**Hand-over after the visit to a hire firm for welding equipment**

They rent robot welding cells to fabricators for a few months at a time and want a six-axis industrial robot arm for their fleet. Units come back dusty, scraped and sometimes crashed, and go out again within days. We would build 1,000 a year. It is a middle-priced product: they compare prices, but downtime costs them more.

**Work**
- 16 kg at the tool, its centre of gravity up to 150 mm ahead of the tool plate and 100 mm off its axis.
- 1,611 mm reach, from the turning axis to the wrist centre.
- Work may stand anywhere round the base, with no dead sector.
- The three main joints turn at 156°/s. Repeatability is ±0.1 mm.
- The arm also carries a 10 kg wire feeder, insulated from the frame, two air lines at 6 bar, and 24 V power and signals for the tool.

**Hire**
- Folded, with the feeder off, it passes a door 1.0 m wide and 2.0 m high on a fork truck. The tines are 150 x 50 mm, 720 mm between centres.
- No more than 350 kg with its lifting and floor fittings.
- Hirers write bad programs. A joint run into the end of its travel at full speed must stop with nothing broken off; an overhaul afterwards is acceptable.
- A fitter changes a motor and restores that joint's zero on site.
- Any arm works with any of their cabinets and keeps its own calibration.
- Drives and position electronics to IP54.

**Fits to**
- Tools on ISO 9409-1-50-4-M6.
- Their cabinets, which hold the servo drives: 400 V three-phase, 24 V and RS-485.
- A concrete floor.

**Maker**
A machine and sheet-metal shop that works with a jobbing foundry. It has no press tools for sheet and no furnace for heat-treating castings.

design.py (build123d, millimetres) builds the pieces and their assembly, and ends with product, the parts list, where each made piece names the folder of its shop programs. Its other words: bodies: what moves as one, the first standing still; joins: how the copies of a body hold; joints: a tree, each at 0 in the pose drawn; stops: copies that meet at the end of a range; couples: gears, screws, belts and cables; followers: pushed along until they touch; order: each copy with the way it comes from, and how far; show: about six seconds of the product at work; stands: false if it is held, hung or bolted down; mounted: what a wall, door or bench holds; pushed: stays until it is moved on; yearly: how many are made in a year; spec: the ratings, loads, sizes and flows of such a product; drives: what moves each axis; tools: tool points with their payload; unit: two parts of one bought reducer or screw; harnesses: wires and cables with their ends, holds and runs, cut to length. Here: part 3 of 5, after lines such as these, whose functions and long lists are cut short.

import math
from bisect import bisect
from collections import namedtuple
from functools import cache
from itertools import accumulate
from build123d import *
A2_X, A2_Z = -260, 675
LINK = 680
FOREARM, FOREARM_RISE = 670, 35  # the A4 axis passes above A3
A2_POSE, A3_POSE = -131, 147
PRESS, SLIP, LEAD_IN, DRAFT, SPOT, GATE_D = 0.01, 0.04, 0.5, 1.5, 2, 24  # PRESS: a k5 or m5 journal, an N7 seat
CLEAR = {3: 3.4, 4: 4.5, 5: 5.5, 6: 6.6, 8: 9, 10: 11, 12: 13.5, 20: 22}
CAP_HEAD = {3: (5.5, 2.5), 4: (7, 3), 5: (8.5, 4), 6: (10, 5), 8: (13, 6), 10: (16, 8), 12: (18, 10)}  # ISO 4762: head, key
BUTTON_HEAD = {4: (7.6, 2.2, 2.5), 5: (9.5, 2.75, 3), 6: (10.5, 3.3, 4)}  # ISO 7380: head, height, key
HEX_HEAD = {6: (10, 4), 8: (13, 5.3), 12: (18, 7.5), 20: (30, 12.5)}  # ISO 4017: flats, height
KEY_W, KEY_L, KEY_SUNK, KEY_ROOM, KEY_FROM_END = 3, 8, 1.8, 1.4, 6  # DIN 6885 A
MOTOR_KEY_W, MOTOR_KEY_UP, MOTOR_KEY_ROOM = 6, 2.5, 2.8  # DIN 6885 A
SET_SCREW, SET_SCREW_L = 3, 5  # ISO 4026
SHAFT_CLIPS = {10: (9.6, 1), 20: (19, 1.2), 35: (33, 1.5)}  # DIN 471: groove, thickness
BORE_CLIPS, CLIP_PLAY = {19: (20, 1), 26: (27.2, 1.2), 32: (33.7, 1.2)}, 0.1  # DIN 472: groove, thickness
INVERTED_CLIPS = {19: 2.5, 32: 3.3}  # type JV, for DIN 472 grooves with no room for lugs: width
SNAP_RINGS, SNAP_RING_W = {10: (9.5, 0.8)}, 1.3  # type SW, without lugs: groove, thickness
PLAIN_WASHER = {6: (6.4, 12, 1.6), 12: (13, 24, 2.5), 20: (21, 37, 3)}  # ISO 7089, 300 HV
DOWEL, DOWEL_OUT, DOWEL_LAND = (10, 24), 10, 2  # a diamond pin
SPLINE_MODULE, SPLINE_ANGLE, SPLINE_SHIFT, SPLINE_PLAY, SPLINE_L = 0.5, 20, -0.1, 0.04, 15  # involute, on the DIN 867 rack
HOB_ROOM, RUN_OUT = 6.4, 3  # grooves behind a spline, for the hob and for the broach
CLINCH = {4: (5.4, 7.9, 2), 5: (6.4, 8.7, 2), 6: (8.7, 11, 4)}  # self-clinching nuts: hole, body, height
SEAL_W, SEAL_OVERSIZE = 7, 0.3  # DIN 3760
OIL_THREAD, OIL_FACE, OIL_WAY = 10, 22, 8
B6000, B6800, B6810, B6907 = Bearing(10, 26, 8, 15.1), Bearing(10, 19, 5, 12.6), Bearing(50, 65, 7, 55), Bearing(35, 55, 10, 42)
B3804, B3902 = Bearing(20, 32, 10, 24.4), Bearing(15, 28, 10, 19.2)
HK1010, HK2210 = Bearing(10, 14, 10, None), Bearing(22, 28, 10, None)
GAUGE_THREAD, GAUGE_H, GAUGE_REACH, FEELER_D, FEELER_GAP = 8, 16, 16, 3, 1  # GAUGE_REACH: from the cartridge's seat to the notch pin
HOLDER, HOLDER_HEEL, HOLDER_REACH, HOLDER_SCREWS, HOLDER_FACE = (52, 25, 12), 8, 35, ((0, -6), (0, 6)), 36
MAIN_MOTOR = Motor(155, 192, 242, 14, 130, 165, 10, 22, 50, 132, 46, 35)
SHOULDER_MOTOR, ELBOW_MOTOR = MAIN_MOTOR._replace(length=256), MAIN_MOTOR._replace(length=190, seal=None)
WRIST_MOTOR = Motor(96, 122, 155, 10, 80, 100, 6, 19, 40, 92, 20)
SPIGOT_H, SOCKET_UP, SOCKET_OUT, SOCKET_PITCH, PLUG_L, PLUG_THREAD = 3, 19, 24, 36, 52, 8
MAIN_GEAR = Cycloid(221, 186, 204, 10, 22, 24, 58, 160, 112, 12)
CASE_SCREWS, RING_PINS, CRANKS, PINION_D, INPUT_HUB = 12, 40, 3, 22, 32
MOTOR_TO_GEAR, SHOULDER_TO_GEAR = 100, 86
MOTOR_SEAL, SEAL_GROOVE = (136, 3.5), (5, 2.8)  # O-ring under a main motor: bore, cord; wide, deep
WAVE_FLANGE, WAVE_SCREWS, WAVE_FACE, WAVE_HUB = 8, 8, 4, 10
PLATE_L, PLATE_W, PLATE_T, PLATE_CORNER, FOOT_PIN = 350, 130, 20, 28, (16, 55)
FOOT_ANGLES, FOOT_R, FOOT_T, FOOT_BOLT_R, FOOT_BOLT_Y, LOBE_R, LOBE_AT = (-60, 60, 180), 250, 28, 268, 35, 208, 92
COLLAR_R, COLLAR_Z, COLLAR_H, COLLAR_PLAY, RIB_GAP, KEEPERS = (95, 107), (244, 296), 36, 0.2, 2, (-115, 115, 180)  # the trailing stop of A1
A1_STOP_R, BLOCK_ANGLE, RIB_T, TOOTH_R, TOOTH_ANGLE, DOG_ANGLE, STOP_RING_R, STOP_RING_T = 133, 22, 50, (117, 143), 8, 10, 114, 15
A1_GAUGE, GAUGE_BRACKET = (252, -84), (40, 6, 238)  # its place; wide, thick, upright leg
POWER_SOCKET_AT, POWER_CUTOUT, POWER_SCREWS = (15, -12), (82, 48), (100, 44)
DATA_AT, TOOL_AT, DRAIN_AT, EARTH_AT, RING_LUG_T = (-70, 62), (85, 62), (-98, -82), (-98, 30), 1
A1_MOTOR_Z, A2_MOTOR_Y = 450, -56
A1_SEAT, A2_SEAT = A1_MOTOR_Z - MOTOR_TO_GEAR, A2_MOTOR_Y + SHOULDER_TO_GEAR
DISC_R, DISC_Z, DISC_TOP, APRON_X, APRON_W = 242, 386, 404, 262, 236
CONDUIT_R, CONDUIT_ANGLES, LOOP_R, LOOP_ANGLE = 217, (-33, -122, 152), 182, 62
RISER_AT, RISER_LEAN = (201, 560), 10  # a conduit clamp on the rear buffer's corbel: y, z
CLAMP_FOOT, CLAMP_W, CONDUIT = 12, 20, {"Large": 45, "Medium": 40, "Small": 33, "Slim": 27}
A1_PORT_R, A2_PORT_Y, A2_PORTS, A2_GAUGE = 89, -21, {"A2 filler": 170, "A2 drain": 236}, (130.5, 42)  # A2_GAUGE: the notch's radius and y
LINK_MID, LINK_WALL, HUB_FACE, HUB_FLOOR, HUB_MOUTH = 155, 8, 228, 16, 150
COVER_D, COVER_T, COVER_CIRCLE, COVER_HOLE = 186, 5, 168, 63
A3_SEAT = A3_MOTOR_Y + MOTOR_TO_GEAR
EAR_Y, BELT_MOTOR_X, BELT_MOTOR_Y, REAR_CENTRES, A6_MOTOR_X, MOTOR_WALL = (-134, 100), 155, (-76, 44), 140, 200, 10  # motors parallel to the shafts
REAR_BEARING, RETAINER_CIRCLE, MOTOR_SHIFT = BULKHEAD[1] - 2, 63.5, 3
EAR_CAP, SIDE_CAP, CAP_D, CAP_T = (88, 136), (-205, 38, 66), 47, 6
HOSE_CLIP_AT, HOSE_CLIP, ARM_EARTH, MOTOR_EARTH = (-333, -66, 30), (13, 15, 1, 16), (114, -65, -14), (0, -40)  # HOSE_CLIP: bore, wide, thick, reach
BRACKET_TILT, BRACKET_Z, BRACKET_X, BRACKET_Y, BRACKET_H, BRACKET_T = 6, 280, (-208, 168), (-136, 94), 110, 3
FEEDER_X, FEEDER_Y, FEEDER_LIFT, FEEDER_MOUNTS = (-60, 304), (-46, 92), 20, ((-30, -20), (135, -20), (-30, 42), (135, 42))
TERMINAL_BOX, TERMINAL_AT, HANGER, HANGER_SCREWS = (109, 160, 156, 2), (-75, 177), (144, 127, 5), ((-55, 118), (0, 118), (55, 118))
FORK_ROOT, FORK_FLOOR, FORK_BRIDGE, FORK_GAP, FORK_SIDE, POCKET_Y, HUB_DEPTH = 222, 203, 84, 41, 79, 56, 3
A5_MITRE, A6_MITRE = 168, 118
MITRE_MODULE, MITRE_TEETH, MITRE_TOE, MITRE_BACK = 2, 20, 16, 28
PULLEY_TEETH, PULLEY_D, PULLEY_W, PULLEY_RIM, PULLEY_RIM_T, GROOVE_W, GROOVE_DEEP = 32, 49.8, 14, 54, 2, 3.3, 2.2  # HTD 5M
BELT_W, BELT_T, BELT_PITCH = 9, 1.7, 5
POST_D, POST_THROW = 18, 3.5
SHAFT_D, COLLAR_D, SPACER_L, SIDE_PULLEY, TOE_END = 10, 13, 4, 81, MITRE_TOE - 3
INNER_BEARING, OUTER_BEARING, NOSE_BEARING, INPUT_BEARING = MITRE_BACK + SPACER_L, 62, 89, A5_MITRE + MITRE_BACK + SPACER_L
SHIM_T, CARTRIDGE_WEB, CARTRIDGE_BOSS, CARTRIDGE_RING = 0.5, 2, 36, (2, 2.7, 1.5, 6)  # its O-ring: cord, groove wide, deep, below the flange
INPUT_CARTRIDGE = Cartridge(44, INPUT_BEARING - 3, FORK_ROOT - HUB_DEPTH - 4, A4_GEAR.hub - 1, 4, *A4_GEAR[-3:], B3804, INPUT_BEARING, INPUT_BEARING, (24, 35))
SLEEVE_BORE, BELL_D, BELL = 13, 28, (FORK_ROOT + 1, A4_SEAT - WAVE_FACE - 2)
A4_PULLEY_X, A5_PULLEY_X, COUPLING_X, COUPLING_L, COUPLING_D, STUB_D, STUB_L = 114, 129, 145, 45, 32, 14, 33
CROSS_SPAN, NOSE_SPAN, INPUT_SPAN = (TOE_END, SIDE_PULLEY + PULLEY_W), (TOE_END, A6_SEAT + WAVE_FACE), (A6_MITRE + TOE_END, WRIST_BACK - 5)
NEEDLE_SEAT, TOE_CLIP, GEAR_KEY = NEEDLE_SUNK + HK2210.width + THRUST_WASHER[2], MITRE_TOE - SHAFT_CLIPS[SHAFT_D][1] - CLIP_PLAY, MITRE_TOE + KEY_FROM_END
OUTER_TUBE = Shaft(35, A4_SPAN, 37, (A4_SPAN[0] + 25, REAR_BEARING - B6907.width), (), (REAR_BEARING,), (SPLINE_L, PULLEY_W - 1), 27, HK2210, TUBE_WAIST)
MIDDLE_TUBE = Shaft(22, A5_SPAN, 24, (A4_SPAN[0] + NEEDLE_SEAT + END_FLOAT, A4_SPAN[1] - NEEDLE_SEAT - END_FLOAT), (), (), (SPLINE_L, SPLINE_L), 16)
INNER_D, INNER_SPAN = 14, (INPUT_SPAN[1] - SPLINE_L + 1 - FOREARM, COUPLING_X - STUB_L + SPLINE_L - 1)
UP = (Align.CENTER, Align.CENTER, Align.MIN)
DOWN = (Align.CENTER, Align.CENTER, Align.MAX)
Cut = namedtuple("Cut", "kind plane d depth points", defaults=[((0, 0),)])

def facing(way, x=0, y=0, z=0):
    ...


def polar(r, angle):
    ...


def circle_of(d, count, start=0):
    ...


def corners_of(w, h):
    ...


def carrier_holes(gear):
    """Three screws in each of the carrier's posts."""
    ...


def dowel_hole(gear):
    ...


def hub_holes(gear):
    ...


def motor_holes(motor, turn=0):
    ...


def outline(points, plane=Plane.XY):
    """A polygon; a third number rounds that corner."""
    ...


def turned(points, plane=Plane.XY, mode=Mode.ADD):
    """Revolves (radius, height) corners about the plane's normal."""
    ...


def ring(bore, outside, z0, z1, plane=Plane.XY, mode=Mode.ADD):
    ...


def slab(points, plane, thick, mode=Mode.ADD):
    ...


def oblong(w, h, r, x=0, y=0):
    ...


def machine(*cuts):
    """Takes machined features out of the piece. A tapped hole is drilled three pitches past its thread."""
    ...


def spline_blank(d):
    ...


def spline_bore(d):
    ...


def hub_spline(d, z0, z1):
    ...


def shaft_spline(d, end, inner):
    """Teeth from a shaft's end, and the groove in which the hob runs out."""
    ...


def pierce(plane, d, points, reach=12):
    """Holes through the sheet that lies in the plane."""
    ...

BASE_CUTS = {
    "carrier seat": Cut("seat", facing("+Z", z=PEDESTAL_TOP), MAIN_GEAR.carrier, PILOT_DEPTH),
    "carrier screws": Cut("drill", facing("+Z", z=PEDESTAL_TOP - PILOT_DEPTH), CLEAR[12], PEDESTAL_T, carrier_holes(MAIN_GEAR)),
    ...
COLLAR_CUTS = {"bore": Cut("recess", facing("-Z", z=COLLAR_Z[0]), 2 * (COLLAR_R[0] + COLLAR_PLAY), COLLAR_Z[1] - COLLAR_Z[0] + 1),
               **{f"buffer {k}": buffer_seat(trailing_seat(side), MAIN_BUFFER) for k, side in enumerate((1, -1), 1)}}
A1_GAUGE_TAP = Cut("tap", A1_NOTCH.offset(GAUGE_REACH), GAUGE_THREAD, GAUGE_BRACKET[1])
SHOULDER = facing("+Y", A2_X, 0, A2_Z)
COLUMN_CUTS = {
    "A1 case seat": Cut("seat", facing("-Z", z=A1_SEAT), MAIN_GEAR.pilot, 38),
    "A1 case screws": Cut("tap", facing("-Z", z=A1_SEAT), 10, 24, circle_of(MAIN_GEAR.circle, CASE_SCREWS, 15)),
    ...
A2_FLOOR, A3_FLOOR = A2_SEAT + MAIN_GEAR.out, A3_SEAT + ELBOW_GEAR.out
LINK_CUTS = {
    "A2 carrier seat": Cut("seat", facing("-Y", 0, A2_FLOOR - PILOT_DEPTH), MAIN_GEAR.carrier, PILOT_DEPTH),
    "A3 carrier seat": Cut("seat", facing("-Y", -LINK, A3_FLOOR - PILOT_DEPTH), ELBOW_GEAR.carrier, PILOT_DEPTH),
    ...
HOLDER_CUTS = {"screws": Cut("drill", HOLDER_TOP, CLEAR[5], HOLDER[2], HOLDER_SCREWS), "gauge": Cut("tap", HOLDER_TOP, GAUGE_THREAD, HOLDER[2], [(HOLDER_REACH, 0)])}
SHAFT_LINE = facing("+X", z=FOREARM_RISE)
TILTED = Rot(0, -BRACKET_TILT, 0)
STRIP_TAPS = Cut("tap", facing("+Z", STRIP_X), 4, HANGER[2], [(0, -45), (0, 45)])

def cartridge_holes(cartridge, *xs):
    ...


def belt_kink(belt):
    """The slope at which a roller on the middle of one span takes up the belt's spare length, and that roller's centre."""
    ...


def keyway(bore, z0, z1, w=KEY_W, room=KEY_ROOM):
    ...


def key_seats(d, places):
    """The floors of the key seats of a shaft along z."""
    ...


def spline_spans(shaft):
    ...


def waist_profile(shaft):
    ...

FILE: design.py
def shaft_profile(shaft, to_grind=0):
    """A journal at each end of bright bar, with or without a spline's blank; the outer tube has a needle bearing's seat in each end."""
    r, (z0, z1), (s0, s1) = (shaft.d + PRESS) / 2 + to_grind, shaft.span, shaft.shoulders

    def nose(spline):
        tip = spline_blank(shaft.d) / 2
        return [(tip - 1, 0), (tip, 1), (tip, spline + RUN_OUT), (r, spline + RUN_OUT)] if spline else [(r - LEAD_IN - to_grind, 0), (r, LEAD_IN + to_grind)]

    front, rear = map(nose, shaft.splines)
    outside = [*[(u, z0 + z) for u, z in front], (r, s0), (shaft.stock / 2, s0), *waist_profile(shaft), (shaft.stock / 2, s1), (r, s1), *[(u, z1 - z) for u, z in rear[::-1]]]
    end = [(shaft.bore / 2, 0)]
    if shaft.needles:
        seat, lead = shaft.needles.outside / 2 - to_grind, LEAD_IN + to_grind
        end = [(seat + lead, 0), (seat, lead), (seat, NEEDLE_SEAT), (shaft.bore / 2, NEEDLE_SEAT)]
    return [*outside, *[(u, z1 - z) for u, z in end], *[(u, z0 + z) for u, z in end[::-1]]]


def clip_groove(d, clips=SHAFT_CLIPS):
    groove, thick = clips[d]
    return groove, round(thick + CLIP_PLAY, 1)


def shaft_grooves(shaft):
    """For its circlips and snap rings: place, diameter, width."""
    return [(z, *clip_groove(shaft.d, sizes)) for places, sizes in ((shaft.clips, SHAFT_CLIPS), (shaft.snaps, SNAP_RINGS)) for z in places]


def make_shaft(shaft):
    with BuildPart() as piece:
        turned(shaft_profile(shaft))
        for seat in key_seats(shaft.d, shaft.keys):
            with BuildSketch(seat):
                SlotOverall(KEY_L, KEY_W)
            extrude(amount=KEY_W, mode=Mode.SUBTRACT)
        for z, d, width in shaft_grooves(shaft):
            ring(d, shaft.stock, z, z + width, mode=Mode.SUBTRACT)
        for span in spline_spans(shaft):
            shaft_spline(shaft.d, *span)
    return piece.part

INNER_BORE, CHIP_ROOM = spline_bore(SHAFT_D), 0.6
INNER_SHAFT = [(INNER_BORE / 2 + 1, INNER_SPAN[0]), (INNER_D / 2, INNER_SPAN[0]), (INNER_D / 2, INNER_SPAN[1]), (INNER_BORE / 2 + 1, INNER_SPAN[1]),
               (INNER_BORE / 2, INNER_SPAN[1] - 1), (INNER_BORE / 2, INNER_SPAN[0] + 1)]
HUB_L = SPLINE_L - RUN_OUT - 1.3  # the far flanks of its chip grooves leave it 0.3 of float toward each stub


def make_inner_shaft():
    with BuildPart() as tube:
        turned(INNER_SHAFT)
        for end, inward in zip(INNER_SPAN, (1, -1)):
            ring(0, SHAFT_D + CHIP_ROOM, *sorted((end + inward * HUB_L, end + inward * (HUB_L + RUN_OUT))), mode=Mode.SUBTRACT)
            hub_spline(SHAFT_D, *sorted((end, end + inward * HUB_L)))
    return tube.part


SLEEVE_SPLINE, BELL_SPLINE = (A5_MITRE + TOE_END, INPUT_BEARING - 1 - HOB_ROOM), (BELL[1] - SPLINE_L, BELL[1])
BELL_SEAL = BELL_SPLINE[0] - RUN_OUT - 1
SLEEVE_CLIP, BELL_CLIP = A5_MITRE + MITRE_TOE - clip_groove(B3804.bore)[1], BELL[0] + B6800.width


def sleeve_profile(to_grind=0):
    tip, journal, track, bell = spline_blank(B3804.bore) / 2, (B3804.bore + PRESS) / 2 + to_grind, INPUT_CARTRIDGE.seal[0] / 2 + to_grind, BELL_D / 2
    front, shoulder, (floor, rear) = SLEEVE_SPLINE[0], INPUT_BEARING + B3804.width, BELL
    hub, seat, bore, needles = spline_bore(MIDDLE_TUBE.d) / 2, (B6800.outside + PRESS) / 2, SLEEVE_BORE / 2, HK1010.outside / 2 - to_grind
    return [(needles + LEAD_IN, front), (tip - LEAD_IN, front), (tip, front + LEAD_IN), (tip, INPUT_BEARING - 1), (journal, INPUT_BEARING - 1), (journal, shoulder),
            (track - LEAD_IN - to_grind, shoulder), (track, shoulder + LEAD_IN + to_grind), (track, floor - RUN_OUT), (bell, floor - RUN_OUT), (bell, rear), (hub + 1, rear), (hub, rear - 1),
            (hub, BELL_SEAL + 1), (seat, BELL_SEAL), (seat, floor), (bore, floor), (bore, front + HK1010.width), (needles, front + HK1010.width), (needles, front + LEAD_IN)]


def make_input_sleeve():
    """Carries the A5 mitre gear and, inside it, the A6 input shaft; the middle tube plugs into its bell."""
    (outer, outer_w), (inner, inner_w) = clip_groove(B3804.bore), clip_groove(B6800.outside, BORE_CLIPS)
    with BuildPart() as sleeve:
        turned(sleeve_profile())
        ring(outer, BELL_D, SLEEVE_CLIP, SLEEVE_CLIP + outer_w, mode=Mode.SUBTRACT)
        ring(0, inner, BELL_CLIP, BELL_CLIP + inner_w, mode=Mode.SUBTRACT)
        ring(0, MIDDLE_TUBE.d + CHIP_ROOM, BELL_SPLINE[0] - RUN_OUT, BELL_SPLINE[0], mode=Mode.SUBTRACT)
        shaft_spline(B3804.bore, *SLEEVE_SPLINE)
        hub_spline(MIDDLE_TUBE.d, *BELL_SPLINE)
    return sleeve.part


def set_screw_hole(bore, outside, z, splined=False):
    """Across a hub, at a right angle to its key: a clear way, then the thread."""
    top = (spline_blank(bore) if splined else bore) / 2 + SET_SCREW_L
    return Cut("drill", facing("+Y", 0, outside / 2, z), SET_SCREW + 0.2, outside / 2 - top), Cut("tap", facing("+Y", 0, top, z), SET_SCREW, SET_SCREW_L + 0.5)


SPLINED = (OUTER_TUBE.d, MIDDLE_TUBE.d, B3804.bore)


def hub_bore(d):
    return spline_bore(d) if d in SPLINED else d


def hub_drive(d, z0, z1):
    """What turns a hub: a spline on the hollow shafts, a key on the solid ones."""
    if d in SPLINED:
        hub_spline(d, z0, z1)
    else:
        keyway(d, z0, z1, *pulley_key(d))


def pulley_profile(bore):
    r = hub_bore(bore) / 2
    return [(r, LEAD_IN), (r + LEAD_IN, 0), (PULLEY_RIM / 2, 0), (PULLEY_RIM / 2, PULLEY_RIM_T), (PULLEY_D / 2, PULLEY_RIM_T),
            (PULLEY_D / 2, PULLEY_W), (r + LEAD_IN, PULLEY_W), (r, PULLEY_W - LEAD_IN)]


GROOVE_AT = PULLEY_D / 2 - GROOVE_DEEP + GROOVE_W / 2


def pulley_key(bore):
    return (MOTOR_KEY_W, MOTOR_KEY_ROOM) if bore == WRIST_MOTOR.shaft else (KEY_W, KEY_ROOM)


def pulley_screw(bore):
    return set_screw_hole(bore, PULLEY_D, (PULLEY_W + PULLEY_RIM_T) / 2, bore in SPLINED)


def make_pulley(bore):
    """One rim only: the two pulleys of a belt face opposite ways."""
    with BuildPart() as pulley:
        turned(pulley_profile(bore))
        with BuildSketch(Plane.XY.offset(PULLEY_RIM_T)):
            with PolarLocations(GROOVE_AT + GROOVE_W / 2, PULLEY_TEETH):
                SlotCenterToCenter(GROOVE_W, GROOVE_W)
        extrude(amount=PULLEY_W, mode=Mode.SUBTRACT)
        hub_drive(bore, 0, PULLEY_W)
        machine(*pulley_screw(bore))
    return pulley.part


COUPLING_STEP = A6_MOTOR_X - WRIST_MOTOR.stub - COUPLING_X
STUB_R, STUB_SPLINE = spline_blank(SHAFT_D) / 2, (-STUB_L, SPLINE_L - STUB_L)
COUPLING = [(0, -STUB_L), (STUB_R - 1, -STUB_L), (STUB_R, 1 - STUB_L), (STUB_R, STUB_SPLINE[1] + HOB_ROOM), (STUB_D / 2, STUB_SPLINE[1] + HOB_ROOM + 3), (STUB_D / 2, 0),
            (COUPLING_D / 2 - 1, 0), (COUPLING_D / 2, 1), (COUPLING_D / 2, COUPLING_L - 1), (COUPLING_D / 2 - 1, COUPLING_L), (WRIST_MOTOR.shaft / 2 + 1, COUPLING_L),
            ((WRIST_MOTOR.shaft - PRESS) / 2, COUPLING_L - 1), ((WRIST_MOTOR.shaft - PRESS) / 2, COUPLING_STEP), (STUB_D / 2, COUPLING_STEP), (STUB_D / 2, COUPLING_STEP - 2), (0, COUPLING_STEP - 4.5)]
COUPLING_SLOT = Plane((WRIST_MOTOR.shaft / 2 - 1, 0, COUPLING_L), x_dir=(0, 0, 1), z_dir=(1, 0, 0))
COUPLING_SLOT_L = 2 * (COUPLING_L - COUPLING_STEP - 2)
COUPLING_SCREW = set_screw_hole(WRIST_MOTOR.shaft, COUPLING_D, (COUPLING_STEP + COUPLING_L) / 2)


def make_coupling():
    """Pressed on the A6 motor at the bench. Its spline slides and tilts in the inner shaft, so it passes neither thrust nor run-out."""
    with BuildPart() as coupling:
        turned(COUPLING)
        shaft_spline(SHAFT_D, *STUB_SPLINE)
        machine(*COUPLING_SCREW)
        with BuildSketch(COUPLING_SLOT):  # the motor's key runs in an open slot, since a broach needs a through bore
            SlotOverall(COUPLING_SLOT_L, MOTOR_KEY_W)
        extrude(amount=COUPLING_D, mode=Mode.SUBTRACT)
    return coupling.part


SPACER = [(SHAFT_D / 2 + 0.1, 0), (COLLAR_D / 2, 0), (COLLAR_D / 2, SPACER_L), (SHAFT_D / 2 + 0.1, SPACER_L)]


def make_spacer():
    with BuildPart() as spacer:
        turned(SPACER)
    return spacer.part


THRUST_SLEEVE = [(B3804.bore / 2 + 0.1, 0), (B3804.inner / 2 - 0.1, 0), (B3804.inner / 2 - 0.1, SPACER_L), (B3804.bore / 2 + 0.1, SPACER_L)]


def make_thrust_sleeve():
    """Leads the thrust of the input sleeve's mitre gear into its ball bearing."""
    with BuildPart() as sleeve:
        turned(THRUST_SLEEVE)
    return sleeve.part


POST_SEAT = SIDE_PULLEY + (PULLEY_W - B3902.width) / 2 - POCKET_Y
POST_L, POST_R = POST_SEAT + B3902.width + 0.2, (B3902.bore + PRESS) / 2
POST = [(0, 0), (POST_D / 2, 0), (POST_D / 2, POST_SEAT), (POST_R, POST_SEAT), (POST_R, POST_L - LEAD_IN), (POST_R - LEAD_IN, POST_L), (0, POST_L)]
POST_CUTS = [Cut("drill", facing("+Z", POST_THROW, 0, POST_L), CLEAR[4], POST_L), Cut("drill", facing("+Z", -4.5, 0, POST_L), 2.5, 5)]


def make_tension_post():
    """An eccentric: a pin in its small hole turns it about its screw, which then clamps it."""
    with BuildPart() as post:
        turned(POST)
        machine(*POST_CUTS)
    return post.part


def cartridge_end(cartridge):
    return cartridge.last + cartridge.bearing.width + CARTRIDGE_WEB + SEAL_W


def cartridge_profile(cartridge):
    """The bearings' outer rings slide into an H7 bore, up to a web."""
    sleeve, seat, seal, flange = (cartridge.d - SLIP / 2) / 2, (cartridge.bearing.outside + PRESS) / 2, cartridge.seal[1] / 2, cartridge.flange / 2
    nose, top, lip, end = cartridge.nose, cartridge.seat + cartridge.thick, cartridge.last + cartridge.bearing.width, cartridge_end(cartridge)
    web, neck = cartridge.bearing.outside / 2 - 2.5, [(CARTRIDGE_BOSS / 2, top), (CARTRIDGE_BOSS / 2, end)] * (end > top)
    return [(seat, nose + LEAD_IN), (seat + LEAD_IN, nose), (sleeve - 1, nose), (sleeve, nose + 1), (sleeve, cartridge.seat), (flange, cartridge.seat), (flange, top), *neck,
            (seal + LEAD_IN, end), (seal, end - LEAD_IN), (seal, end - SEAL_W), (web, end - SEAL_W), (web, lip), (seat, lip)]


def cartridge_screws(cartridge):
    return Cut("drill", facing("+Z", z=cartridge.seat + cartridge.thick), CLEAR[cartridge.screw], cartridge.thick, cartridge_holes(cartridge, 0))


def cartridge_grooves(cartridge):
    """The circlip's and the O-ring's: diameter, lower flank, width."""
    (clip, w), (_, wide, deep, below) = clip_groove(cartridge.bearing.outside, BORE_CLIPS), CARTRIDGE_RING
    return (clip, cartridge.first - w, w), (cartridge.d - 2 * deep, cartridge.seat - below - wide / 2, wide)


def make_bearing_cartridge(cartridge):
    (clip, clip_z, clip_w), (groove, groove_z, groove_w) = cartridge_grooves(cartridge)
    with BuildPart() as sleeve:
        turned(cartridge_profile(cartridge))
        ring(0, clip, clip_z, clip_z + clip_w, mode=Mode.SUBTRACT)
        ring(groove, cartridge.flange, groove_z, groove_z + groove_w, mode=Mode.SUBTRACT)
        machine(cartridge_screws(cartridge))
    return sleeve.part


def make_shim(cartridge):
    with BuildPart() as shim:
        ring(cartridge.d + 0.5, cartridge.flange, 0, SHIM_T)
        pierce(Plane.XY, CLEAR[cartridge.screw], cartridge_holes(cartridge, 0))
    return shim.part


# ================================================================ bought: motors (the flange face on z = 0, the shaft toward +z), their insides
def make_ring(bore, outside, z0, z1):
    with BuildPart() as piece:
        ring(bore, outside, z0, z1)
    return piece.part


def motor_inside(motor):
    """Housing bore, bearing size, the rear shield's place, and the brake's length."""
    return motor.circle - CAP_HEAD[motor.screw][0] - 14, 2 * motor.shaft + 4, motor.cap_length - motor.length, motor.square // 5


def front_bearing(motor):
    """Its two faces; it stands back behind a shaft seal."""
    front = SPIGOT_H - SEAL_W - 1 if motor.seal else 0
    return front - 12, front


MOTOR_EARTH_TAP = Cut("drill", facing("+X", ELBOW_MOTOR.square / 2, *MOTOR_EARTH), 5, 8)


def make_motor_housing(motor):
    bore, bearing, shield, _ = motor_inside(motor)
    back, front = front_bearing(motor)
    shift = MOTOR_SHIFT * (motor is WRIST_MOTOR)
    flute = CAP_HEAD[motor.screw][0] + 4 + 1.5 * shift
    with BuildPart() as housing:
        with BuildSketch() as face:
            Rectangle(motor.square, motor.square)
            Circle(motor.corners / 2, mode=Mode.INTERSECT)
        extrude(amount=shield)
        with BuildSketch(Plane.XY.offset(shield)) as cap:
            Rectangle(motor.cap, motor.cap)
            chamfer(cap.vertices(), motor.cap * 0.27)
            fillet(cap.vertices(), 8)
        extrude(amount=3 - motor.cap_length)
        chamfer(housing.edges().group_by(Axis.Z)[0], motor.cap_length / 8)
        with Locations((0, 0, -motor.length)):
            Cone(13, 17, 3, align=UP)
        Cylinder((motor.spigot - SLIP) / 2, SPIGOT_H, align=UP)
        for z in (-motor.flange - 8, shield + 12):  # seams of the end shields
            with BuildSketch(Plane.XY.offset(z)):
                Circle(motor.corners)
                add(offset(face.sketch, -1, mode=Mode.PRIVATE), mode=Mode.SUBTRACT)
            extrude(amount=1.5, mode=Mode.SUBTRACT)
        with BuildSketch(Plane.XY.offset(-motor.flange)):
            with PolarLocations(motor.circle / 2 + flute / 2, 4, 45):
                SlotCenterToCenter(flute, flute)
        extrude(amount=-motor.length, mode=Mode.SUBTRACT)
        with BuildSketch(), Locations(*motor_holes(motor)):
            if shift:
                SlotCenterToCenter(2 * shift, motor.screw + 1, rotation=90)
            else:
                Circle((motor.screw + 1) / 2)
        extrude(amount=-motor.flange, mode=Mode.SUBTRACT)
        if motor is ELBOW_MOTOR:
            machine(MOTOR_EARTH_TAP)
        turned([(0, SPIGOT_H), (motor.shaft / 2 + 1, SPIGOT_H), (motor.shaft / 2 + 1, front), (bearing / 2, front), (bearing / 2, -12), (bore / 2, -12), (bore / 2, shield + 12),
                (bearing / 2, shield + 12), (bearing / 2, shield), (28, shield), (28, 7 - motor.length), (0, 7 - motor.length)], mode=Mode.SUBTRACT)
        if motor.seal:
            ring(bearing, bearing + 16, back, front)
            ring(0, motor.seal, SPIGOT_H - SEAL_W, SPIGOT_H, mode=Mode.SUBTRACT)
    return housing.part


def make_motor_stator(motor):
    bore, _, shield, brake = motor_inside(motor)
    r0, r1, z0, z1, turns = bore * 0.3, bore / 2, shield + brake + 16, -16, brake / 2
    with BuildPart() as stator:
        ring(2 * r0, 2 * r1, z0 + turns, z1 - turns)
        turned([(r0 + 2, z0, 3), (r1 - 5, z0, 3), (r1 - 5, z1, 3), (r0 + 2, z1, 3)])
    return stator.part


def make_motor_rotor(motor):
    bore, _, shield, brake = motor_inside(motor)
    r = motor.shaft / 2
    with BuildPart() as rotor:
        turned([(0, shield - 11), (r, shield - 11), (r, motor.stub - 1), (r - 1, motor.stub), (0, motor.stub)])
        ring(0, motor.shaft + 6, shield + 12 + SLIP, front_bearing(motor)[0] - SLIP)
        ring(0, bore * 0.6 - 1.4, shield + 1.5 * brake + 16, -16 - brake / 2)
        with BuildSketch(Plane((r - 3, 0, motor.stub - 15), x_dir=(0, 0, 1), z_dir=(1, 0, 0))):
            SlotOverall(25, MOTOR_KEY_W)
        extrude(amount=3 + MOTOR_KEY_UP)
    return rotor.part


def make_motor_brake(motor):
    """Coil pot, armature plate and friction disc."""
    bore, _, shield, brake = motor_inside(motor)
    z = shield + 12
    with BuildPart() as pot:
        ring(motor.shaft + 7, bore - 10, z, z + brake)
        ring(bore - 22, bore, z + brake - 7, z + brake - 4, mode=Mode.SUBTRACT)
    return pot.part


def make_motor_resolver(motor):
    shield = motor_inside(motor)[2]
    return make_ring(motor.shaft + 1, 56, shield - 11, shield)


def make_motor_bearing(motor):
    return make_ring(motor.shaft + 2 * SLIP, motor_inside(motor)[1], 0, 12)


def make_motor_seal(motor):
    return make_lip_seal(motor.shaft, motor.seal, 0)


def make_motor_socket():
    """An angled M23 receptacle, its mouth toward +x."""
    with BuildPart() as socket:
        extrude(outline(oblong(26, 26, 3)), 3)
        Cylinder(10, SOCKET_UP, align=UP)
        turned([(0, -13), (11.5, -13, 8), (11.5, SOCKET_OUT), (0, SOCKET_OUT)], facing("+X", z=SOCKET_UP))
    return socket.part


def make_motor_plug():
    with BuildPart() as plug:
        turned([(0, 0), (11.5, 0), (11.5, -PLUG_THREAD), (13.5, -PLUG_THREAD), (13.5, 10), (12, 11), (12, PLUG_L - 14), (10, PLUG_L - 12), (10, PLUG_L - 3), (7, PLUG_L), (0, PLUG_L)])
    return plug.part


# ================================================================ bought: reducers (the case's seat on z = 0, the output toward +z)
SEAL_GROOVE_Z, CORD, ECCENTRIC = -9, 2.5, 1.3


def crank_circle(gear):
    return circle_of(gear.pilot * 0.52, CRANKS, 180 / CRANKS)


def carrier_taps(gear):
    return Cut("drill", facing("+Z", z=gear.out), gear.out_screw, 2 * gear.out_screw - 2, carrier_holes(gear))


def carrier_ports(gear):
    """The large reducer has an oil port through the middle of its carrier, with cross holes to the lowest point of its main bearing."""
    return [Cut("drill", facing("+Z", z=gear.out), OIL_THREAD, gear.out - gear.thick)] * (gear is MAIN_GEAR)


def make_reducer_case(gear):
    r, bore = (gear.pilot - SLIP) / 2, gear.carrier / 2 + 5
    with BuildPart() as case:
        turned([(bore, -gear.back), (r - 1, -gear.back), (r, 1 - gear.back), (r, 0), (gear.flange / 2, 0), (gear.flange / 2, gear.thick), (r, gear.thick), (r, gear.out - 8), (bore, gear.out - 8)])
        ring(gear.pilot - 4, gear.flange, SEAL_GROOVE_Z - 1.7, SEAL_GROOVE_Z + 1.7, mode=Mode.SUBTRACT)
        with PolarLocations(bore, RING_PINS, 180 / RING_PINS):
            Cylinder(3, gear.thick, align=UP)
        pierce(Plane.XY, CLEAR[gear.screw], circle_of(gear.circle, CASE_SCREWS, 15), 2 * gear.thick)
    return case.part


def make_reducer_carrier(gear):
    r, race = (gear.carrier - SLIP) / 2, gear.carrier / 2 - 8
    with BuildPart() as carrier:
        ring(PINION_D + 6, 2 * race, -gear.back, -1)
        turned([(0, gear.thick + 1), (race, gear.thick + 1), (race, gear.out - 16), (r, gear.out - 16), (r, gear.out - LEAD_IN), (r - LEAD_IN, gear.out), (0, gear.out)])
        with Locations(Plane.XY.offset(-1)), PolarLocations(gear.pilot * 0.26, CRANKS):
            Cylinder(gear.pilot * 0.09, gear.thick + 2, align=UP)
        with Locations(Plane.XY.offset(gear.thick + 12)), Locations(*crank_circle(gear)):
            Cylinder(gear.pilot * 0.06, 2 * gear.out, align=DOWN, mode=Mode.SUBTRACT)
        machine(carrier_taps(gear), Cut("ream", facing("+Z", z=gear.out), DOWEL[0] + SLIP / 2, DOWEL_OUT + 1, dowel_hole(gear)), *carrier_ports(gear))
        if carrier_ports(gear):
            ring(0, 5, -r, r, facing("+Y", z=gear.out - 16), Mode.SUBTRACT)
    return carrier.part


def make_reducer_disc(gear):
    """Its lobes are drawn clear of the ring pins."""
    lobes, tip = RING_PINS - 1, gear.carrier / 2 + 1.7 - ECCENTRIC
    with BuildPart() as disc:
        with BuildSketch():
            with BuildLine():
                for k in range(lobes):
                    ThreePointArc(*[Vector(ECCENTRIC, 0) + polar(tip - dip, 360 * (k + f) / lobes) for f, dip in ((0, 2 * ECCENTRIC), (0.5, 0), (1, 2 * ECCENTRIC))])
            make_face()
            Circle(PINION_D / 2 + 3, mode=Mode.SUBTRACT)
            with PolarLocations(gear.pilot * 0.26, CRANKS):
                Circle(gear.pilot * 0.09 + 2 * ECCENTRIC, mode=Mode.SUBTRACT)
            with Locations(*crank_circle(gear)):
                Circle(gear.pilot * 0.085, mode=Mode.SUBTRACT)
        extrude(amount=gear.thick / 2 - 0.5)
    return disc.part


def make_reducer_crank(gear):
    with BuildPart() as crank:
        ring(0, gear.pilot * 0.12, -gear.back - 2, gear.thick + 12)
        ring(0, gear.pilot * 0.17, 0, gear.thick)
        ring(0, gear.pilot * 0.52 - PINION_D - 0.4, -gear.back - 10, -gear.back - 2)
    return crank.part


INPUT_SCREW = set_screw_hole(MAIN_MOTOR.shaft, INPUT_HUB, 15)


def make_reducer_input(gear, reach):
    """Drawn from the motor's flange, which stands so far from the reducer's seat."""
    z0, z1 = 5, MAIN_MOTOR.stub
    with BuildPart() as pinion:
        ring(0, INPUT_HUB, z0, reach - gear.back - 11)
        ring(0, PINION_D, z1, reach - gear.back - 1)
        ring(0, MAIN_MOTOR.shaft, z0, z1, mode=Mode.SUBTRACT)
        keyway(MAIN_MOTOR.shaft, z0, z1, MOTOR_KEY_W, MOTOR_KEY_ROOM)
        machine(INPUT_SCREW[1])
    return pinion.part


def make_reducer_bearing(gear):
    return make_ring(gear.carrier - 16 + 2 * SLIP, gear.carrier + 10, 0, gear.out - gear.thick - 16.1)


def make_lip_seal(shaft, outside, z):
    """Its lip is drawn as moulded, smaller than the shaft that it runs on."""
    r, rim = shaft / 2, outside / 2
    with BuildPart() as seal:
        turned([(rim, z), (r + 0.5, z), (r - 0.8, z - 4.5), (r + 0.5, z - 6), (r + 2, z - 6), (r + 2, z - 2), (rim - 1.5, z - 2), (rim - 1.5, z - 7), (rim, z - 7)])
    return seal.part


def make_shaft_seal(shaft, seat):
    return make_lip_seal(shaft, seat + SEAL_OVERSIZE, 0)


def make_reducer_seal(gear):
    return make_lip_seal(gear.carrier, gear.carrier + 10, gear.out - 8)


def make_o_ring(bore, cord):
    with BuildPart() as seal:
        Torus((bore + cord) / 2, cord / 2)
    return seal.part


def wave_taps(gear):
    return Cut("drill", facing("+Z", z=gear.out), gear.out_screw, 12, hub_holes(gear))


def make_wave_case(gear, inlet):
    """Circular spline and the outer ring of the crossed-roller bearing."""
    r, hub, back = (gear.pilot - SLIP) / 2, gear.hub / 2 + SLIP, -WAVE_FLANGE - gear.back
    with BuildPart() as case:
        turned([(inlet / 2, back), ((gear.back_d - SLIP) / 2, back), ((gear.back_d - SLIP) / 2, -WAVE_FLANGE), (gear.flange / 2, -WAVE_FLANGE), (gear.flange / 2, 0), (r, 0),
                (r, gear.out - 5), (r - 1, gear.out - 4), (hub, gear.out - 4), (hub, gear.out - 5), (hub + 3, gear.out - 8), (hub, gear.out - 11),
                (hub, WAVE_FACE), (hub - 2.8, WAVE_FACE), (hub - 2.8, -11), (inlet / 2, -11)])
        pierce(Plane.XY, CLEAR[5], circle_of(gear.circle, WAVE_SCREWS, 22.5), 2 * WAVE_FLANGE)
    return case.part


def make_wave_output(gear, bore):
    """Flexspline cup and the bearing's inner ring."""
    r, z = (gear.hub - SLIP) / 2, gear.out
    with BuildPart() as output:
        turned([(bore / 2, z), (r, z), (r, z - 5), (r + 3, z - 8), (r, z - 11), (r, z - 13), (r - 3, z - 13), (r - 3, -7), (r - 4, -7), (r - 4, z - 13), (bore / 2, z - 13)])
        machine(wave_taps(gear))
    return output.part


def make_wave_generator(gear, bore):
    with BuildPart() as generator:
        ring(hub_bore(bore), gear.hub - 8.2, -6, WAVE_FACE)
        ring(hub_bore(bore), bore + 14, -WAVE_HUB, -6)
        if bore:
            ring(bore + 2, bore + 14, SLIP - 11, gear.out - 13 - SLIP)  # its sleeve, between the unit's input bearings
            hub_drive(bore, -WAVE_HUB - 1, WAVE_FACE)
        else:
            end = POCKET_Y - CROSS_SPAN[1]
            ring(0, COLLAR_D, end + PULLEY_W, -WAVE_HUB)
            ring(0, SHAFT_D + PRESS, end, -WAVE_HUB)
            with BuildSketch(key_seats(SHAFT_D, [end + KEY_FROM_END])[0]):
                SlotOverall(KEY_L, KEY_W)
            extrude(amount=KEY_W)
    return generator.part


# ================================================================ bought: standard parts
def make_mitre_gear(bore, hub):
    """The pitch cone's apex is the origin. The teeth are involutes on the back cone."""
    pitch, m, press = MITRE_MODULE * MITRE_TEETH / 2, MITRE_MODULE, math.radians(20)
    cone = pitch * math.sqrt(2)
    base, flank = cone * math.cos(press), []
    for r in (cone - 1.6 * m, base, cone - 0.4 * m, cone, cone + 0.5 * m, cone + m):
        roll = math.acos(min(base / r, 1))
        half = (math.pi * m / 4 - 0.04) / cone + math.tan(press) - press - math.tan(roll) + roll
        flank.append(((r * math.cos(half) - cone) / math.sqrt(2), r * math.sin(half)))
    heel = [Vector(pitch + u, w, pitch - u) for u, w in flank + [(u, -w) for u, w in flank[::-1]]]
    tooth = Solid.make_loft([Wire.make_polygon([p * f for p in heel]) for f in (0.75, 0.99)], True)
    root = 1.25 * m / math.sqrt(2)
    with BuildPart() as gear:
        turned([(hub_bore(bore) / 2, MITRE_TOE), (MITRE_TOE * (pitch - root) / (pitch + root), MITRE_TOE), (pitch - root, pitch + root), (pitch - 3, pitch + 3),
                (hub / 2, pitch + 3), (hub / 2, MITRE_BACK), (hub_bore(bore) / 2, MITRE_BACK)])
        add([tooth.rotate(Axis.Z, 360 * (k + 0.25) / MITRE_TEETH) for k in range(MITRE_TEETH)])
        hub_drive(bore, 0, MITRE_BACK)
    return gear.part


def belt_loop(belt, r):
    """What the belt encloses at that radius from its pulleys' axes."""
    slope, roller = belt_kink(belt)
    far, back = Vector(belt.centres, 0), (PULLEY_D + B3902.outside) / 2 + BELT_T - r
    with BuildSketch() as loop:
        with BuildLine():
            near_wrap = ThreePointArc((0, -r), (-r, 0), polar(r, 90 - slope))
            far_wrap = ThreePointArc(far + (0, -r), far + (r, 0), far + polar(r, 90 + slope))
            Line(near_wrap @ 0, far_wrap @ 0)
            if slope:
                dip = ThreePointArc(*[roller + polar(back, a - 90) for a in (-slope, 0, slope)])
                Line(near_wrap @ 1, dip @ 0)
                Line(dip @ 1, far_wrap @ 1)
            else:
                Line(near_wrap @ 1, far_wrap @ 1)
        make_face()
    return loop.sketch


def make_belt(belt):
    r = PULLEY_D / 2
    with BuildPart() as piece:
        with BuildSketch(Plane.XY.offset((PULLEY_W - BELT_W) / 2)):
            add(belt_loop(belt, r + BELT_T))
            add(belt_loop(belt, r), mode=Mode.SUBTRACT)
            with Locations((belt.centres / 2, 0.5 - r)), GridLocations(BELT_PITCH, 0, belt.centres // BELT_PITCH - 5, 1):
                Circle(1.5)
        extrude(amount=BELT_W)
    return piece.part


def ball_track(bearing, play):
    """The row of balls as a ridge on the inner ring."""
    r, w, ball = bearing.inner / 2 + play, bearing.width, (bearing.outside - bearing.inner) / 4
    return [(r, 0), (r, w / 4), (r + ball, 0.4 * w), (r + ball, 0.6 * w), (r, 0.75 * w), (r, w)]


def make_inner_ring(bearing):
    with BuildPart() as race:
        turned([(bearing.bore / 2, 0), *ball_track(bearing, 0), (bearing.bore / 2, bearing.width)])
    return race.part


def make_outer_ring(bearing):
    with BuildPart() as race:
        turned([(bearing.outside / 2, 0), *ball_track(bearing, SLIP), (bearing.outside / 2, bearing.width)])
    return race.part


def make_needle_bearing(bearing):
    return make_ring(bearing.bore + SLIP, bearing.outside + 2 * PRESS, 0, bearing.width)


def make_circlip(bore):
    groove, thick = BORE_CLIPS[bore]
    with BuildPart() as clip:
        ring(groove - 2 * INVERTED_CLIPS[bore] if bore in INVERTED_CLIPS else bore - 4, groove, -thick, 0)
        Box(groove, 5, 5, align=(Align.MIN, Align.CENTER, Align.CENTER), mode=Mode.SUBTRACT)
    return clip.part


def make_shaft_clip(d):
    groove, thick = SHAFT_CLIPS[d]
    with BuildPart() as clip:
        with BuildSketch():
            with Locations((-0.5, 0)):  # it tapers toward its gap
                Circle(d / 2 + 1.5)
            Circle(groove / 2, mode=Mode.SUBTRACT)
            Rectangle(d, d / 4, align=(Align.MIN, Align.CENTER), mode=Mode.SUBTRACT)
        extrude(amount=thick)
    return clip.part


def make_snap_ring(d):
    groove, thick = SNAP_RINGS[d]
    with BuildPart() as snap:
        with BuildSketch():
            Circle(groove / 2 + SNAP_RING_W)
            Circle(groove / 2, mode=Mode.SUBTRACT)
            Rectangle(d, d / 4, align=(Align.MIN, Align.CENTER), mode=Mode.SUBTRACT)
        extrude(amount=thick)
    return snap.part


def make_key():
    with BuildPart() as key:
        with BuildSketch():
            SlotOverall(KEY_L, KEY_W)
        extrude(amount=KEY_W)
    return key.part


def hexagon(flats, z0, z1, mode=Mode.ADD):
    slab(circle_of(flats / math.cos(math.pi / 6), 6), Plane.XY.offset(z0), z1 - z0, mode)


def shank(m, length):
    return [(0, -length), (m / 2 - 0.5, -length), (m / 2, 0.5 - length), (m / 2, 0)]


def make_cap_screw(m, length):
    head, key = CAP_HEAD[m]
    with BuildPart() as screw:
        turned([*shank(m, length), (head / 2, 0), (head / 2, 0.9 * m), (head / 2 - 0.1 * m, m), (0, m)])
        hexagon(key, 0.45 * m, m, Mode.SUBTRACT)
    return screw.part


def make_button_screw(m, length):
    head, high, key = BUTTON_HEAD[m]
    with BuildPart() as screw:
        turned([*shank(m, length), (head / 2, 0), (head / 2, 0.15 * high), (0.42 * head, 0.6 * high), (0.26 * head, high), (0, high)])
        hexagon(key, 0.4 * high, high, Mode.SUBTRACT)
    return screw.part


def make_set_screw(m, length):
    with BuildPart() as screw:
        turned([*shank(m, length), (0, 0)])
        hexagon(m / 2, -2, 0, Mode.SUBTRACT)
    return screw.part


def make_hex_bolt(m, length):
    with BuildPart() as bolt:
        turned([*shank(m, length), (0, 0)])
        hexagon(HEX_HEAD[m][0], 0, HEX_HEAD[m][1])
    return bolt.part


def make_fitting(thread, length, flats, body, high, bore=0):
    """A gland, receptacle, plug or gauge cartridge: a thread below a hexagon and a round body."""
    with BuildPart() as fitting:
        turned([*shank(thread, length), (body / 2, 0), (body / 2, high - 1), (body / 2 - 1, high), (0, high)])
        hexagon(flats, 0, 5)
        if bore:
            Hole(bore / 2)
    return fitting.part


def make_locknut(thread, flats, high=4):
    with BuildPart() as nut:
        hexagon(flats, 0, high)
        Hole(thread / 2)
    return nut.part


def make_clinch_nut(m):
    hole, body, high = CLINCH[m]
    with BuildPart() as nut:
        ring(m, body, 0, high)
        ring(m, hole, -0.9, 0)
    return nut.part


def make_buffer(size):
    with BuildPart() as buffer:
        turned([*shank(size.stud, size.length), (size.d / 2, 0), (size.d / 2, size.high, size.d / 8), (0, size.high)])
    return buffer.part


def make_gauge_feeler():
    """Drawn as its spring holds it, clear of the notch pin; it has a stroke of 4."""
    r, tip = (FEELER_D - SLIP) / 2, FEELER_GAP - GAUGE_REACH
    with BuildPart() as feeler:
        turned([(0, tip), (0.3, tip), (r, tip + 2), (r, GAUGE_H - 2), (0, GAUGE_H - 2)])
    return feeler.part


def make_pin(d, length):
    with BuildPart() as pin:
        Cylinder(d / 2, length, align=UP)
        chamfer(pin.edges().filter_by(GeomType.CIRCLE), d / 10)
    return pin.part


def make_dowel():
    """Its head is relieved toward the carrier's axis, along x, so that it doesn't fight the spigot."""
    d, length = DOWEL
    x, y = DOWEL_LAND / 2, d / 2 - 0.2
    with BuildPart() as pin:
        add(make_pin(d + 2 * PRESS, length))
        ring(d - SLIP / 2, 2 * d, length - DOWEL_OUT, length, mode=Mode.SUBTRACT)
        with BuildSketch(Plane.XY.offset(length)):
            Polygon((x, d), (x, y), (d / 2 - 1, 0), (x, -y), (x, -d), (d, -d), (d, d), align=None)
            mirror(about=Plane.YZ)
        extrude(amount=-DOWEL_OUT, mode=Mode.SUBTRACT)
    return pin.part


def make_plain_washer(m):
    bore, outside, thick = PLAIN_WASHER[m]
    return make_ring(bore, outside, 0, thick)


PILLAR_L = TERMINAL_BOX[0] - 2 * TERMINAL_BOX[3]
PILLAR_TAP = Cut("drill", facing("+Z", z=PILLAR_L), 4, 9)


def make_lid_pillar():
    with BuildPart() as pillar:
        turned([*shank(4, 7), (0, 0)])
        hexagon(7, 0, PILLAR_L)
        machine(PILLAR_TAP)
    return pillar.part


def make_hose_clip():
    bore, wide, t, reach = HOSE_CLIP
    with BuildPart() as clip:
        slab([(-wide / 2, -7, 5), (wide / 2, -7, 5), (wide / 2, reach), (-wide / 2, reach)], Plane.XY, t)
        ring(bore, bore + 2 * t, -wide / 2, wide / 2, facing("+X", 0, reach - 1, bore / 2 + 1.5 * t))
        Hole(CLEAR[6] / 2)
    return clip.part


MOUNT_TAPS = [Cut("drill", facing("-Z"), 6, 8), Cut("drill", facing("+Z", z=FEEDER_LIFT), 6, 8)]


def make_feeder_mount():
    with BuildPart() as mount:
        Cylinder(12.5, FEEDER_LIFT, align=UP)
        machine(*MOUNT_TAPS)
    return mount.part


def make_sealing_cap(d):
    r = (d + SEAL_OVERSIZE) / 2
    with BuildPart() as cap:
        turned([(0, 0), (r, 0), (r, -CAP_T), (r - 2, -CAP_T), (r - 2, -2), (0, -2)])
    return cap.part


def make_grommet(bore):
    r, lip = bore / 2, COVER_HOLE / 2
    with BuildPart() as grommet:
        turned([(r, -5, 3), (lip - 0.5, -5), (lip + 0.8, 0), (lip, 0), (lip, COVER_T), (lip + 7, COVER_T), (lip + 7, COVER_T + 8, 4), (r, COVER_T + 8, 6)])
    return grommet.part


def make_edge_grommet(hole, t):
    with BuildPart() as grommet:
        ring(hole - 6, hole + 6, -t - 2.5, 2.5)
        ring(hole, hole + 6, -t, 0, mode=Mode.SUBTRACT)
    return grommet.part


CLAMP_SEAT = 6


def make_conduit_clamp(d):
    """A hinged support with a latched lid, its screw under the conduit."""
    with BuildPart() as clamp:
        extrude(outline(oblong(CLAMP_W, d - 8, 0)), CLAMP_FOOT + d / 4)
        ring(0, d + 9, -CLAMP_W / 2, CLAMP_W / 2, facing("+X", z=CLAMP_FOOT + d / 2))
        ring(0, d, -CLAMP_W, CLAMP_W, facing("+X", z=CLAMP_FOOT + d / 2), Mode.SUBTRACT)
        ring(0, 12, CLAMP_SEAT, 2 * d, mode=Mode.SUBTRACT)
        Hole(CLEAR[6] / 2)
    return clamp.part


SOCKET_FLANGE, SOCKET_BACK = 5, 12

def make_power_socket():
    w, h = POWER_CUTOUT
    with BuildPart() as socket:
        extrude(outline(oblong(POWER_SCREWS[0] + 12, POWER_SCREWS[1] + 14, 5)), SOCKET_FLANGE)
        extrude(outline(oblong(w + 6, h + 6, 5)), 32)
        slab(oblong(w - 2, h - 2, 3), Plane.XY, -SOCKET_BACK)
        slab(oblong(w, h, 3), Plane.XY.offset(22), 10, Mode.SUBTRACT)
        with Locations(Plane.XY.offset(22)), GridLocations(8, 9, 9, 4):
            Cylinder(1.25, 7, align=UP)
        with Locations((0, h / 2 + 8, 24)):  # locking lever
            Box(w - 10, 12, 8)
        ring(0, 12, -w / 2, w / 2, facing("+X", 0, h / 2 + 17, 27))
        pierce(Plane.XY, CLEAR[4], corners_of(*POWER_SCREWS))
    return socket.part


STRIP_W, STRIP_H, STRIP_EAR, STRIP_PITCH = 24, 20, 5, 9.5


def make_terminal_strip():
    with BuildPart() as strip:
        Box(STRIP_W, 102, STRIP_EAR, align=UP)
        with GridLocations(0, STRIP_PITCH, 1, 8):
            Box(STRIP_W, STRIP_PITCH - 1, STRIP_H, align=UP)
        pierce(Plane.XY, CLEAR[4], STRIP_TAPS.points)
    return strip.part


# ================================================================ where each copy stands, and the step that puts it there
# Screws go in with medium thread locker, the earth screws excepted; those of the reducers and the trailing collar's keepers are class 12.9.
# A1 to A3 and the mitre gears of fork and swing body run in oil, with flange sealant on the reducers' output faces; the strain wave units are sealed, and the splines greased.
# The A4 to A6 motors get sealant round their flanges and in the slots, on A4 and A5 once their belts are tight.
# Each mitre mesh is set at the bench, by the shim under its cartridge; the spacers behind the two input gears are picked to size.
BASE = Pos(0, 0, PLATE_T)
LINK_ARM = BASE * Pos(A2_X, 0, A2_Z) * Rot(0, -A2_POSE, 0)
ARM = LINK_ARM * Pos(-LINK, 0, 0) * Rot(0, -A3_POSE, 0)
WRIST = ARM * Pos(-FOREARM, 0, FOREARM_RISE)
SHAFTS = ARM * SHAFT_LINE.location
BRACKET = ARM * TILTED * Pos(0, 0, BRACKET_Z)
FLIP = Rot(180, 0, 0)

PLACE, BODIES, JOINS, ORDER = {}, {"base": []}, [], []


def at(frame, way, x=0, y=0, z=0):
    return frame * facing(way, x, y, z).location


def lift(z):
    return Pos(0, 0, z)


def point(frame, x=0, y=0, z=0):
    return [round(v, 3) for v in (frame * Pos(x, y, z)).position]


def toward(frame, x=0, y=0, z=0):
    return [round(v, 6) for v in (frame * Pos(x, y, z)).position - frame.position]


def fit(piece, body, *places):
    """Sets copies of a piece on a body, and gives their names."""
    first = len(named(piece)) + 1
    names = [f"{piece}-{first + k}" for k in range(len(places))]
    PLACE.update(zip(names, places))
    BODIES.setdefault(body, []).extend(names)
    return names


def named(piece):
    return [name for name in PLACE if name.rpartition("-")[0] == piece]


def join(names, other, how="press"):
    JOINS.extend([name, partner, how] for name in names for partner in other[:1])
    return names


def put(names, side=1, travel=60, frame=None):
    """A step: the copies come along their own z, or that of the frame, from that side."""
    return {"put": names, "from": toward(PLACE[names[0]] if frame is None else frame, z=side), "travel": travel}


def group(name, steps, frame, side=1, travel=150):
    return [{"group": name, "steps": steps}, put(["@" + name], side, travel, frame)]


def seats(frame, cut, grip=0):
    return [frame * cut.plane.location * Pos(u, v, grip) for u, v in cut.points]


def screw(piece, body, frame, cut, grip=0, travel=50):
    """A step: one screw in each hole of the cut, through so much metal."""
    return put(fit(piece, body, *seats(frame, cut, grip)), travel=travel)


def washed(piece, body, frame, cut, grip=0, travel=50):
    """Steps: a hardened washer on each hole of the cut, then its screw."""
    m = int(piece.rpartition("M")[2].partition("x")[0])
    return [screw(f"Washer M{m}", body, frame, cut, grip, travel), screw(piece, body, frame, cut, grip + PLAIN_WASHER[m][2], travel)]


def from_the_side(step, axis, reach, onward=0):
    """The step's screws one at a time, each brought over its hole from outside the z axis of that frame, after coming so far along it."""
    def outward(name):
        u, v, _ = (axis.inverse() * PLACE[name]).position
        return toward(axis, *polar(reach, math.degrees(math.atan2(v, u))))

    return [{"put": [name], "path": [[v * step["travel"] for v in step["from"]], outward(name), *[toward(axis, z=onward)] * bool(onward)]} for name in step["put"]]


def singly(step):
    return [{**step, "put": [name]} for name in step["put"]]


def clinched(piece, body, frame, *cuts):
    """Steps that press a nut into each of a sheet's holes, from behind."""
    sheet = fit(piece, body, frame)
    return [{"put": sheet}, *[put(join(fit(f"Clinch nut M{cut.d}", body, *[seat * FLIP for seat in seats(frame, cut, -cut.depth)]), sheet), travel=15) for cut in cuts]]


PLUGS, SOCKET_OF = {}, {}


def motor_unit(axis, kind, motor, body, rotor_body, frame, plugs_forward):
    """Gives the motor's copies, its rotor first. Power and resolver plugs are kept for the harness."""
    shield = motor_inside(motor)[2]
    parts = fit(f"{kind} motor rotor", rotor_body, frame)
    for part in ("housing", "stator", "brake", "resolver"):
        parts += fit(f"{kind} motor {part}", body, frame)
    parts += fit(f"{kind} motor bearing", body, frame * lift(front_bearing(motor)[0]), frame * lift(shield))
    if motor.seal:
        parts += fit(f"{kind} motor seal", body, frame * lift(SPIGOT_H - SEAL_W) * FLIP)
    stagger = SOCKET_PITCH * (motor is not WRIST_MOTOR)
    turn = Rot(0, 0, 90) if axis == "A6" else Rot()
    sockets = [at(frame * turn, "+Y", x, motor.square / 2, shield + 28 + z) * Rot(0, 0, -90 * plugs_forward) for x, z in ((SOCKET_PITCH / 2, stagger), (-SOCKET_PITCH / 2, 0))]
    PLUGS[axis] = fit("Motor plug", body, *[at(socket, "+X", SOCKET_OUT, 0, SOCKET_UP) for socket in sockets])
    parts += fit(f"{kind} motor socket", body, *sockets)
    SOCKET_OF.update(zip(PLUGS[axis], parts[-2:]))
    return parts


def cycloid_unit(axis, kind, gear, case_body, carrier_body, frame, taps_frame, taps, case_screw, pose=0, under_heads=0):
    """Steps that screw a main reducer's case to its link."""
    parts = fit(f"{kind} reducer case", case_body, frame) + fit(f"{kind} reducer seal", case_body, frame)
    parts += fit(f"{kind} reducer bearing", case_body, frame * lift(gear.thick), frame * FLIP)
    output = frame * Rot(0, 0, pose)
    parts += fit(f"{kind} reducer carrier", carrier_body, output)
    parts += fit(f"{kind} reducer disc", carrier_body, output, output * lift(gear.thick / 2) * Rot(0, 0, 360 / CRANKS))
    parts += fit(f"{kind} reducer crank", carrier_body, *[output * Pos(x, y) for x, y in crank_circle(gear)])
    seal = fit(f"{kind} O-ring", case_body, frame * lift(SEAL_GROOVE_Z))
    return [*group(f"{axis} reducer", [{"put": parts}, put(seal, -1)], frame), screw(case_screw, case_body, taps_frame, taps, gear.thick + under_heads)]


def main_drive(axis, kind, motor, body, frame, taps_frame, taps):
    """Steps that fit a main motor with the reducer's input gear on its shaft."""
    parts = motor_unit(axis, kind, motor, body, f"{axis} rotor", frame, axis == "A1")
    pinion = fit(f"{kind} input gear", f"{axis} rotor", frame)
    seal = fit("Motor O-ring", body, frame * lift(SEAL_GROOVE[1] / 2))
    return [put(seal, -1, 450), *group(f"{axis} motor", [{"put": parts}, put(pinion), locked(pinion, f"{axis} rotor", INPUT_SCREW)], frame, -1, 450),
            screw("Cap screw M10x30", body, taps_frame, taps, motor.flange)]


def ball_bearing(name, frame, shaft, shaft_body, housing, housing_body):
    """Each ring is pressed to the copy that is named for it."""
    return join(fit(f"Inner ring {name}", shaft_body, frame), shaft) + join(fit(f"Outer ring {name}", housing_body, frame), housing)


def keys(body, frame, copy, shaft):
    # tight in P9 seats, both drawn at their nominal width
    return join(fit("Key", body, *[frame * seat.location for seat in key_seats(shaft.d, shaft.keys)]), copy)


def locked(hub, body, hole):
    """A step: the hub's set screw."""
    return screw("Set screw M3x5", body, PLACE[hub[0]], hole[1], travel=25)


def bulkhead(piece, nut, body, places, wall):
    """Steps that set fittings in a sheet, each with its locknut behind."""
    return [put(fit(piece, body, *places)), put(fit(nut, body, *[place * lift(-wall) * FLIP for place in places]), travel=15)]


CLAMPS = {}


def clamp(name, size, body, place):
    """Steps that fit a conduit clamp; the conduit runs along its x."""
    CLAMPS[name] = fit(f"{size} conduit clamp", body, place)[0]
    return [put([CLAMPS[name]], travel=40), put(fit("Button screw M6x16", body, place * lift(CLAMP_SEAT)), travel=90)]


def gauge(body, frame, tap):
    """A step: a gauge cartridge with its feeler."""
    seat, = seats(frame, tap)
    return put(fit("Gauge cartridge", body, seat) + fit("Gauge feeler", body, seat), travel=30)


def held_gauge(axis, body, frame, cuts, back_to_front=False):
    """Steps that screw a holder on its pad, with the gauge looking down past the pad or, back to front, up from it."""
    pad = frame * cuts["holder screws"].plane.location
    holder = pad * lift(HOLDER[2]) * FLIP if back_to_front else pad
    return [*group(f"{axis} gauge", [{"put": fit("Gauge holder", body, holder)}, gauge(body, holder, HOLDER_CUTS["gauge"])], pad, travel=40),
            screw("Button screw M5x20", body, frame, cuts["holder screws"], HOLDER[2])]


def notch_pin(body, frame, hole, host):
    return put(join(fit("Notch pin", body, *seats(frame, hole)), host), travel=15)


def dowel(body, frame, hole, host):
    return put(join(fit("Dowel", body, *seats(frame, hole, DOWEL_OUT - DOWEL[1])), host), travel=30)


# A1 is built upside down in a turnover fixture: the base is lowered on the column's reducer, and all screws go in from above.
frame_base, column = fit("Base frame", "base", BASE), fit("Column", "column", BASE)
A1_GEAR = at(BASE, "-Z", z=A1_SEAT)
a1_vent, a1_filler = seats(BASE, COLUMN_CUTS["A1 oil plugs"])
column_fittings = [screw(piece, "column", BASE, COLUMN_CUTS[name]) for piece, names in (
    ("Buffer", ("rear buffer", "front buffer")), ("Oil plug", A2_PORTS), ("Button screw M6x8", ("spare thread",))) for name in names]
column_fittings += [put(fit("Oil plug", "column", a1_filler) + fit("Vent plug", "column", a1_vent)), notch_pin("column", BASE, COLUMN_CUTS["A1 notch"], column)]
column_fittings += clamp("under disc", "Small", "column", BASE * Rot(0, 0, LOOP_ANGLE) * Pos(LOOP_R, 0, DISC_Z) * Rot(0, 0, -90) * FLIP)
for number, (angle, size) in enumerate(zip(CONDUIT_ANGLES, ("Large", "Large", "Medium")), 1):
    lay, fasten = clamp(f"disc {number}", size, "column", BASE * Rot(0, 0, angle) * Pos(CONDUIT_R, 0, DISC_TOP) * Rot(0, 0, -90))
    column_fittings += [*from_the_side(lay, BASE, 100), fasten]
column_fittings += clamp("riser", "Slim", "column", BASE * COLUMN_CUTS["riser clamp"].plane.location * Rot(0, 0, -90 - RISER_LEAN))
frame_earth = screw("Button screw M5x8", "base", BASE, BASE_CUTS["earth"], RING_LUG_T)
*a1_gear, a1_case_screws = cycloid_unit("A1", "Main", MAIN_GEAR, "column", "base", A1_GEAR, BASE, COLUMN_CUTS["A1 case screws"], "Cap screw M10x60", under_heads=STOP_RING_T)
stop_ring, collar = fit("Stop ring", "column", A1_GEAR * lift(MAIN_GEAR.thick)), fit("Trailing collar", "trailing stop", BASE)
collar_buffers = [screw("Buffer", "trailing stop", BASE, COLLAR_CUTS[f"buffer {k}"]) for k in (1, 2)]
CARRIER_PORT, = carrier_ports(MAIN_GEAR)
ORDER += [{"put": column}, *column_fittings, *a1_gear, put(stop_ring), a1_case_screws, screw("Drain nipple", "base", A1_GEAR, CARRIER_PORT),
          *group("base frame", [{"put": frame_base}, frame_earth, *clamp("floor", "Small", "base", BASE * Rot(0, 0, LOOP_ANGLE) * Pos(LOOP_R, 0, FOOT_T) * Rot(0, 0, 90)),
                                dowel("base", BASE, BASE_CUTS["dowel"], frame_base), *group("trailing stop", [{"put": collar}, *collar_buffers], BASE),
                                *[screw("Cap screw M6x12", "base", BASE, BASE_CUTS[f"keeper {a}"]) for a in KEEPERS]], A1_GEAR),
          *washed("Cap screw M12x40", "base", BASE, BASE_CUTS["screw faces"], -SPOT),
          *main_drive("A1", "Main", MAIN_MOTOR, "column", at(BASE, "-Z", z=A1_MOTOR_Z) * Rot(0, 0, -90), BASE, COLUMN_CUTS["A1 motor screws"]),
          *group("A1 gauge", [{"put": fit("Gauge bracket", "base", BASE)}, gauge("base", BASE, A1_GAUGE_TAP)], at(BASE, "+X")),
          screw("Hex bolt M6x16", "base", BASE, BASE_CUTS["gauge screws"], GAUGE_BRACKET[1])]

# A2
A2_GEAR, link = BASE * SHOULDER.offset(A2_SEAT).location, fit("Link arm", "link", LINK_ARM)
ORDER += [*cycloid_unit("A2", "Main", MAIN_GEAR, "column", "link", A2_GEAR, BASE, COLUMN_CUTS["A2 case screws"], "Cap screw M10x45", -A2_POSE),
          screw("Port plug", "link", A2_GEAR, CARRIER_PORT, -1),
          *group("link", [{"put": link}, *[dowel("link", LINK_ARM, LINK_CUTS[f"{axis} dowel"], link) for axis in ("A2", "A3")],
                          notch_pin("link", LINK_ARM, LINK_CUTS["A2 notch"], link), *held_gauge("A3", "link", LINK_ARM, LINK_CUTS, back_to_front=True)], A2_GEAR, travel=250),
          *washed("Cap screw M12x40", "link", LINK_ARM, LINK_CUTS["A2 screw faces"], -SPOT), *held_gauge("A2", "column", BASE, COLUMN_CUTS),
          *main_drive("A2", "Shoulder", SHOULDER_MOTOR, "column", A2_GEAR * lift(-SHOULDER_TO_GEAR) * Rot(0, 0, 180), BASE, COLUMN_CUTS["A2 motor screws"])]

# A3
arm, A3_GEAR = fit("Arm housing", "arm", ARM), at(ARM, "+Y", y=A3_SEAT)
ELBOW_RING_PLACE = at(LINK_ARM, "+Y", -LINK, A3_FLOOR + HUB_FLOOR)
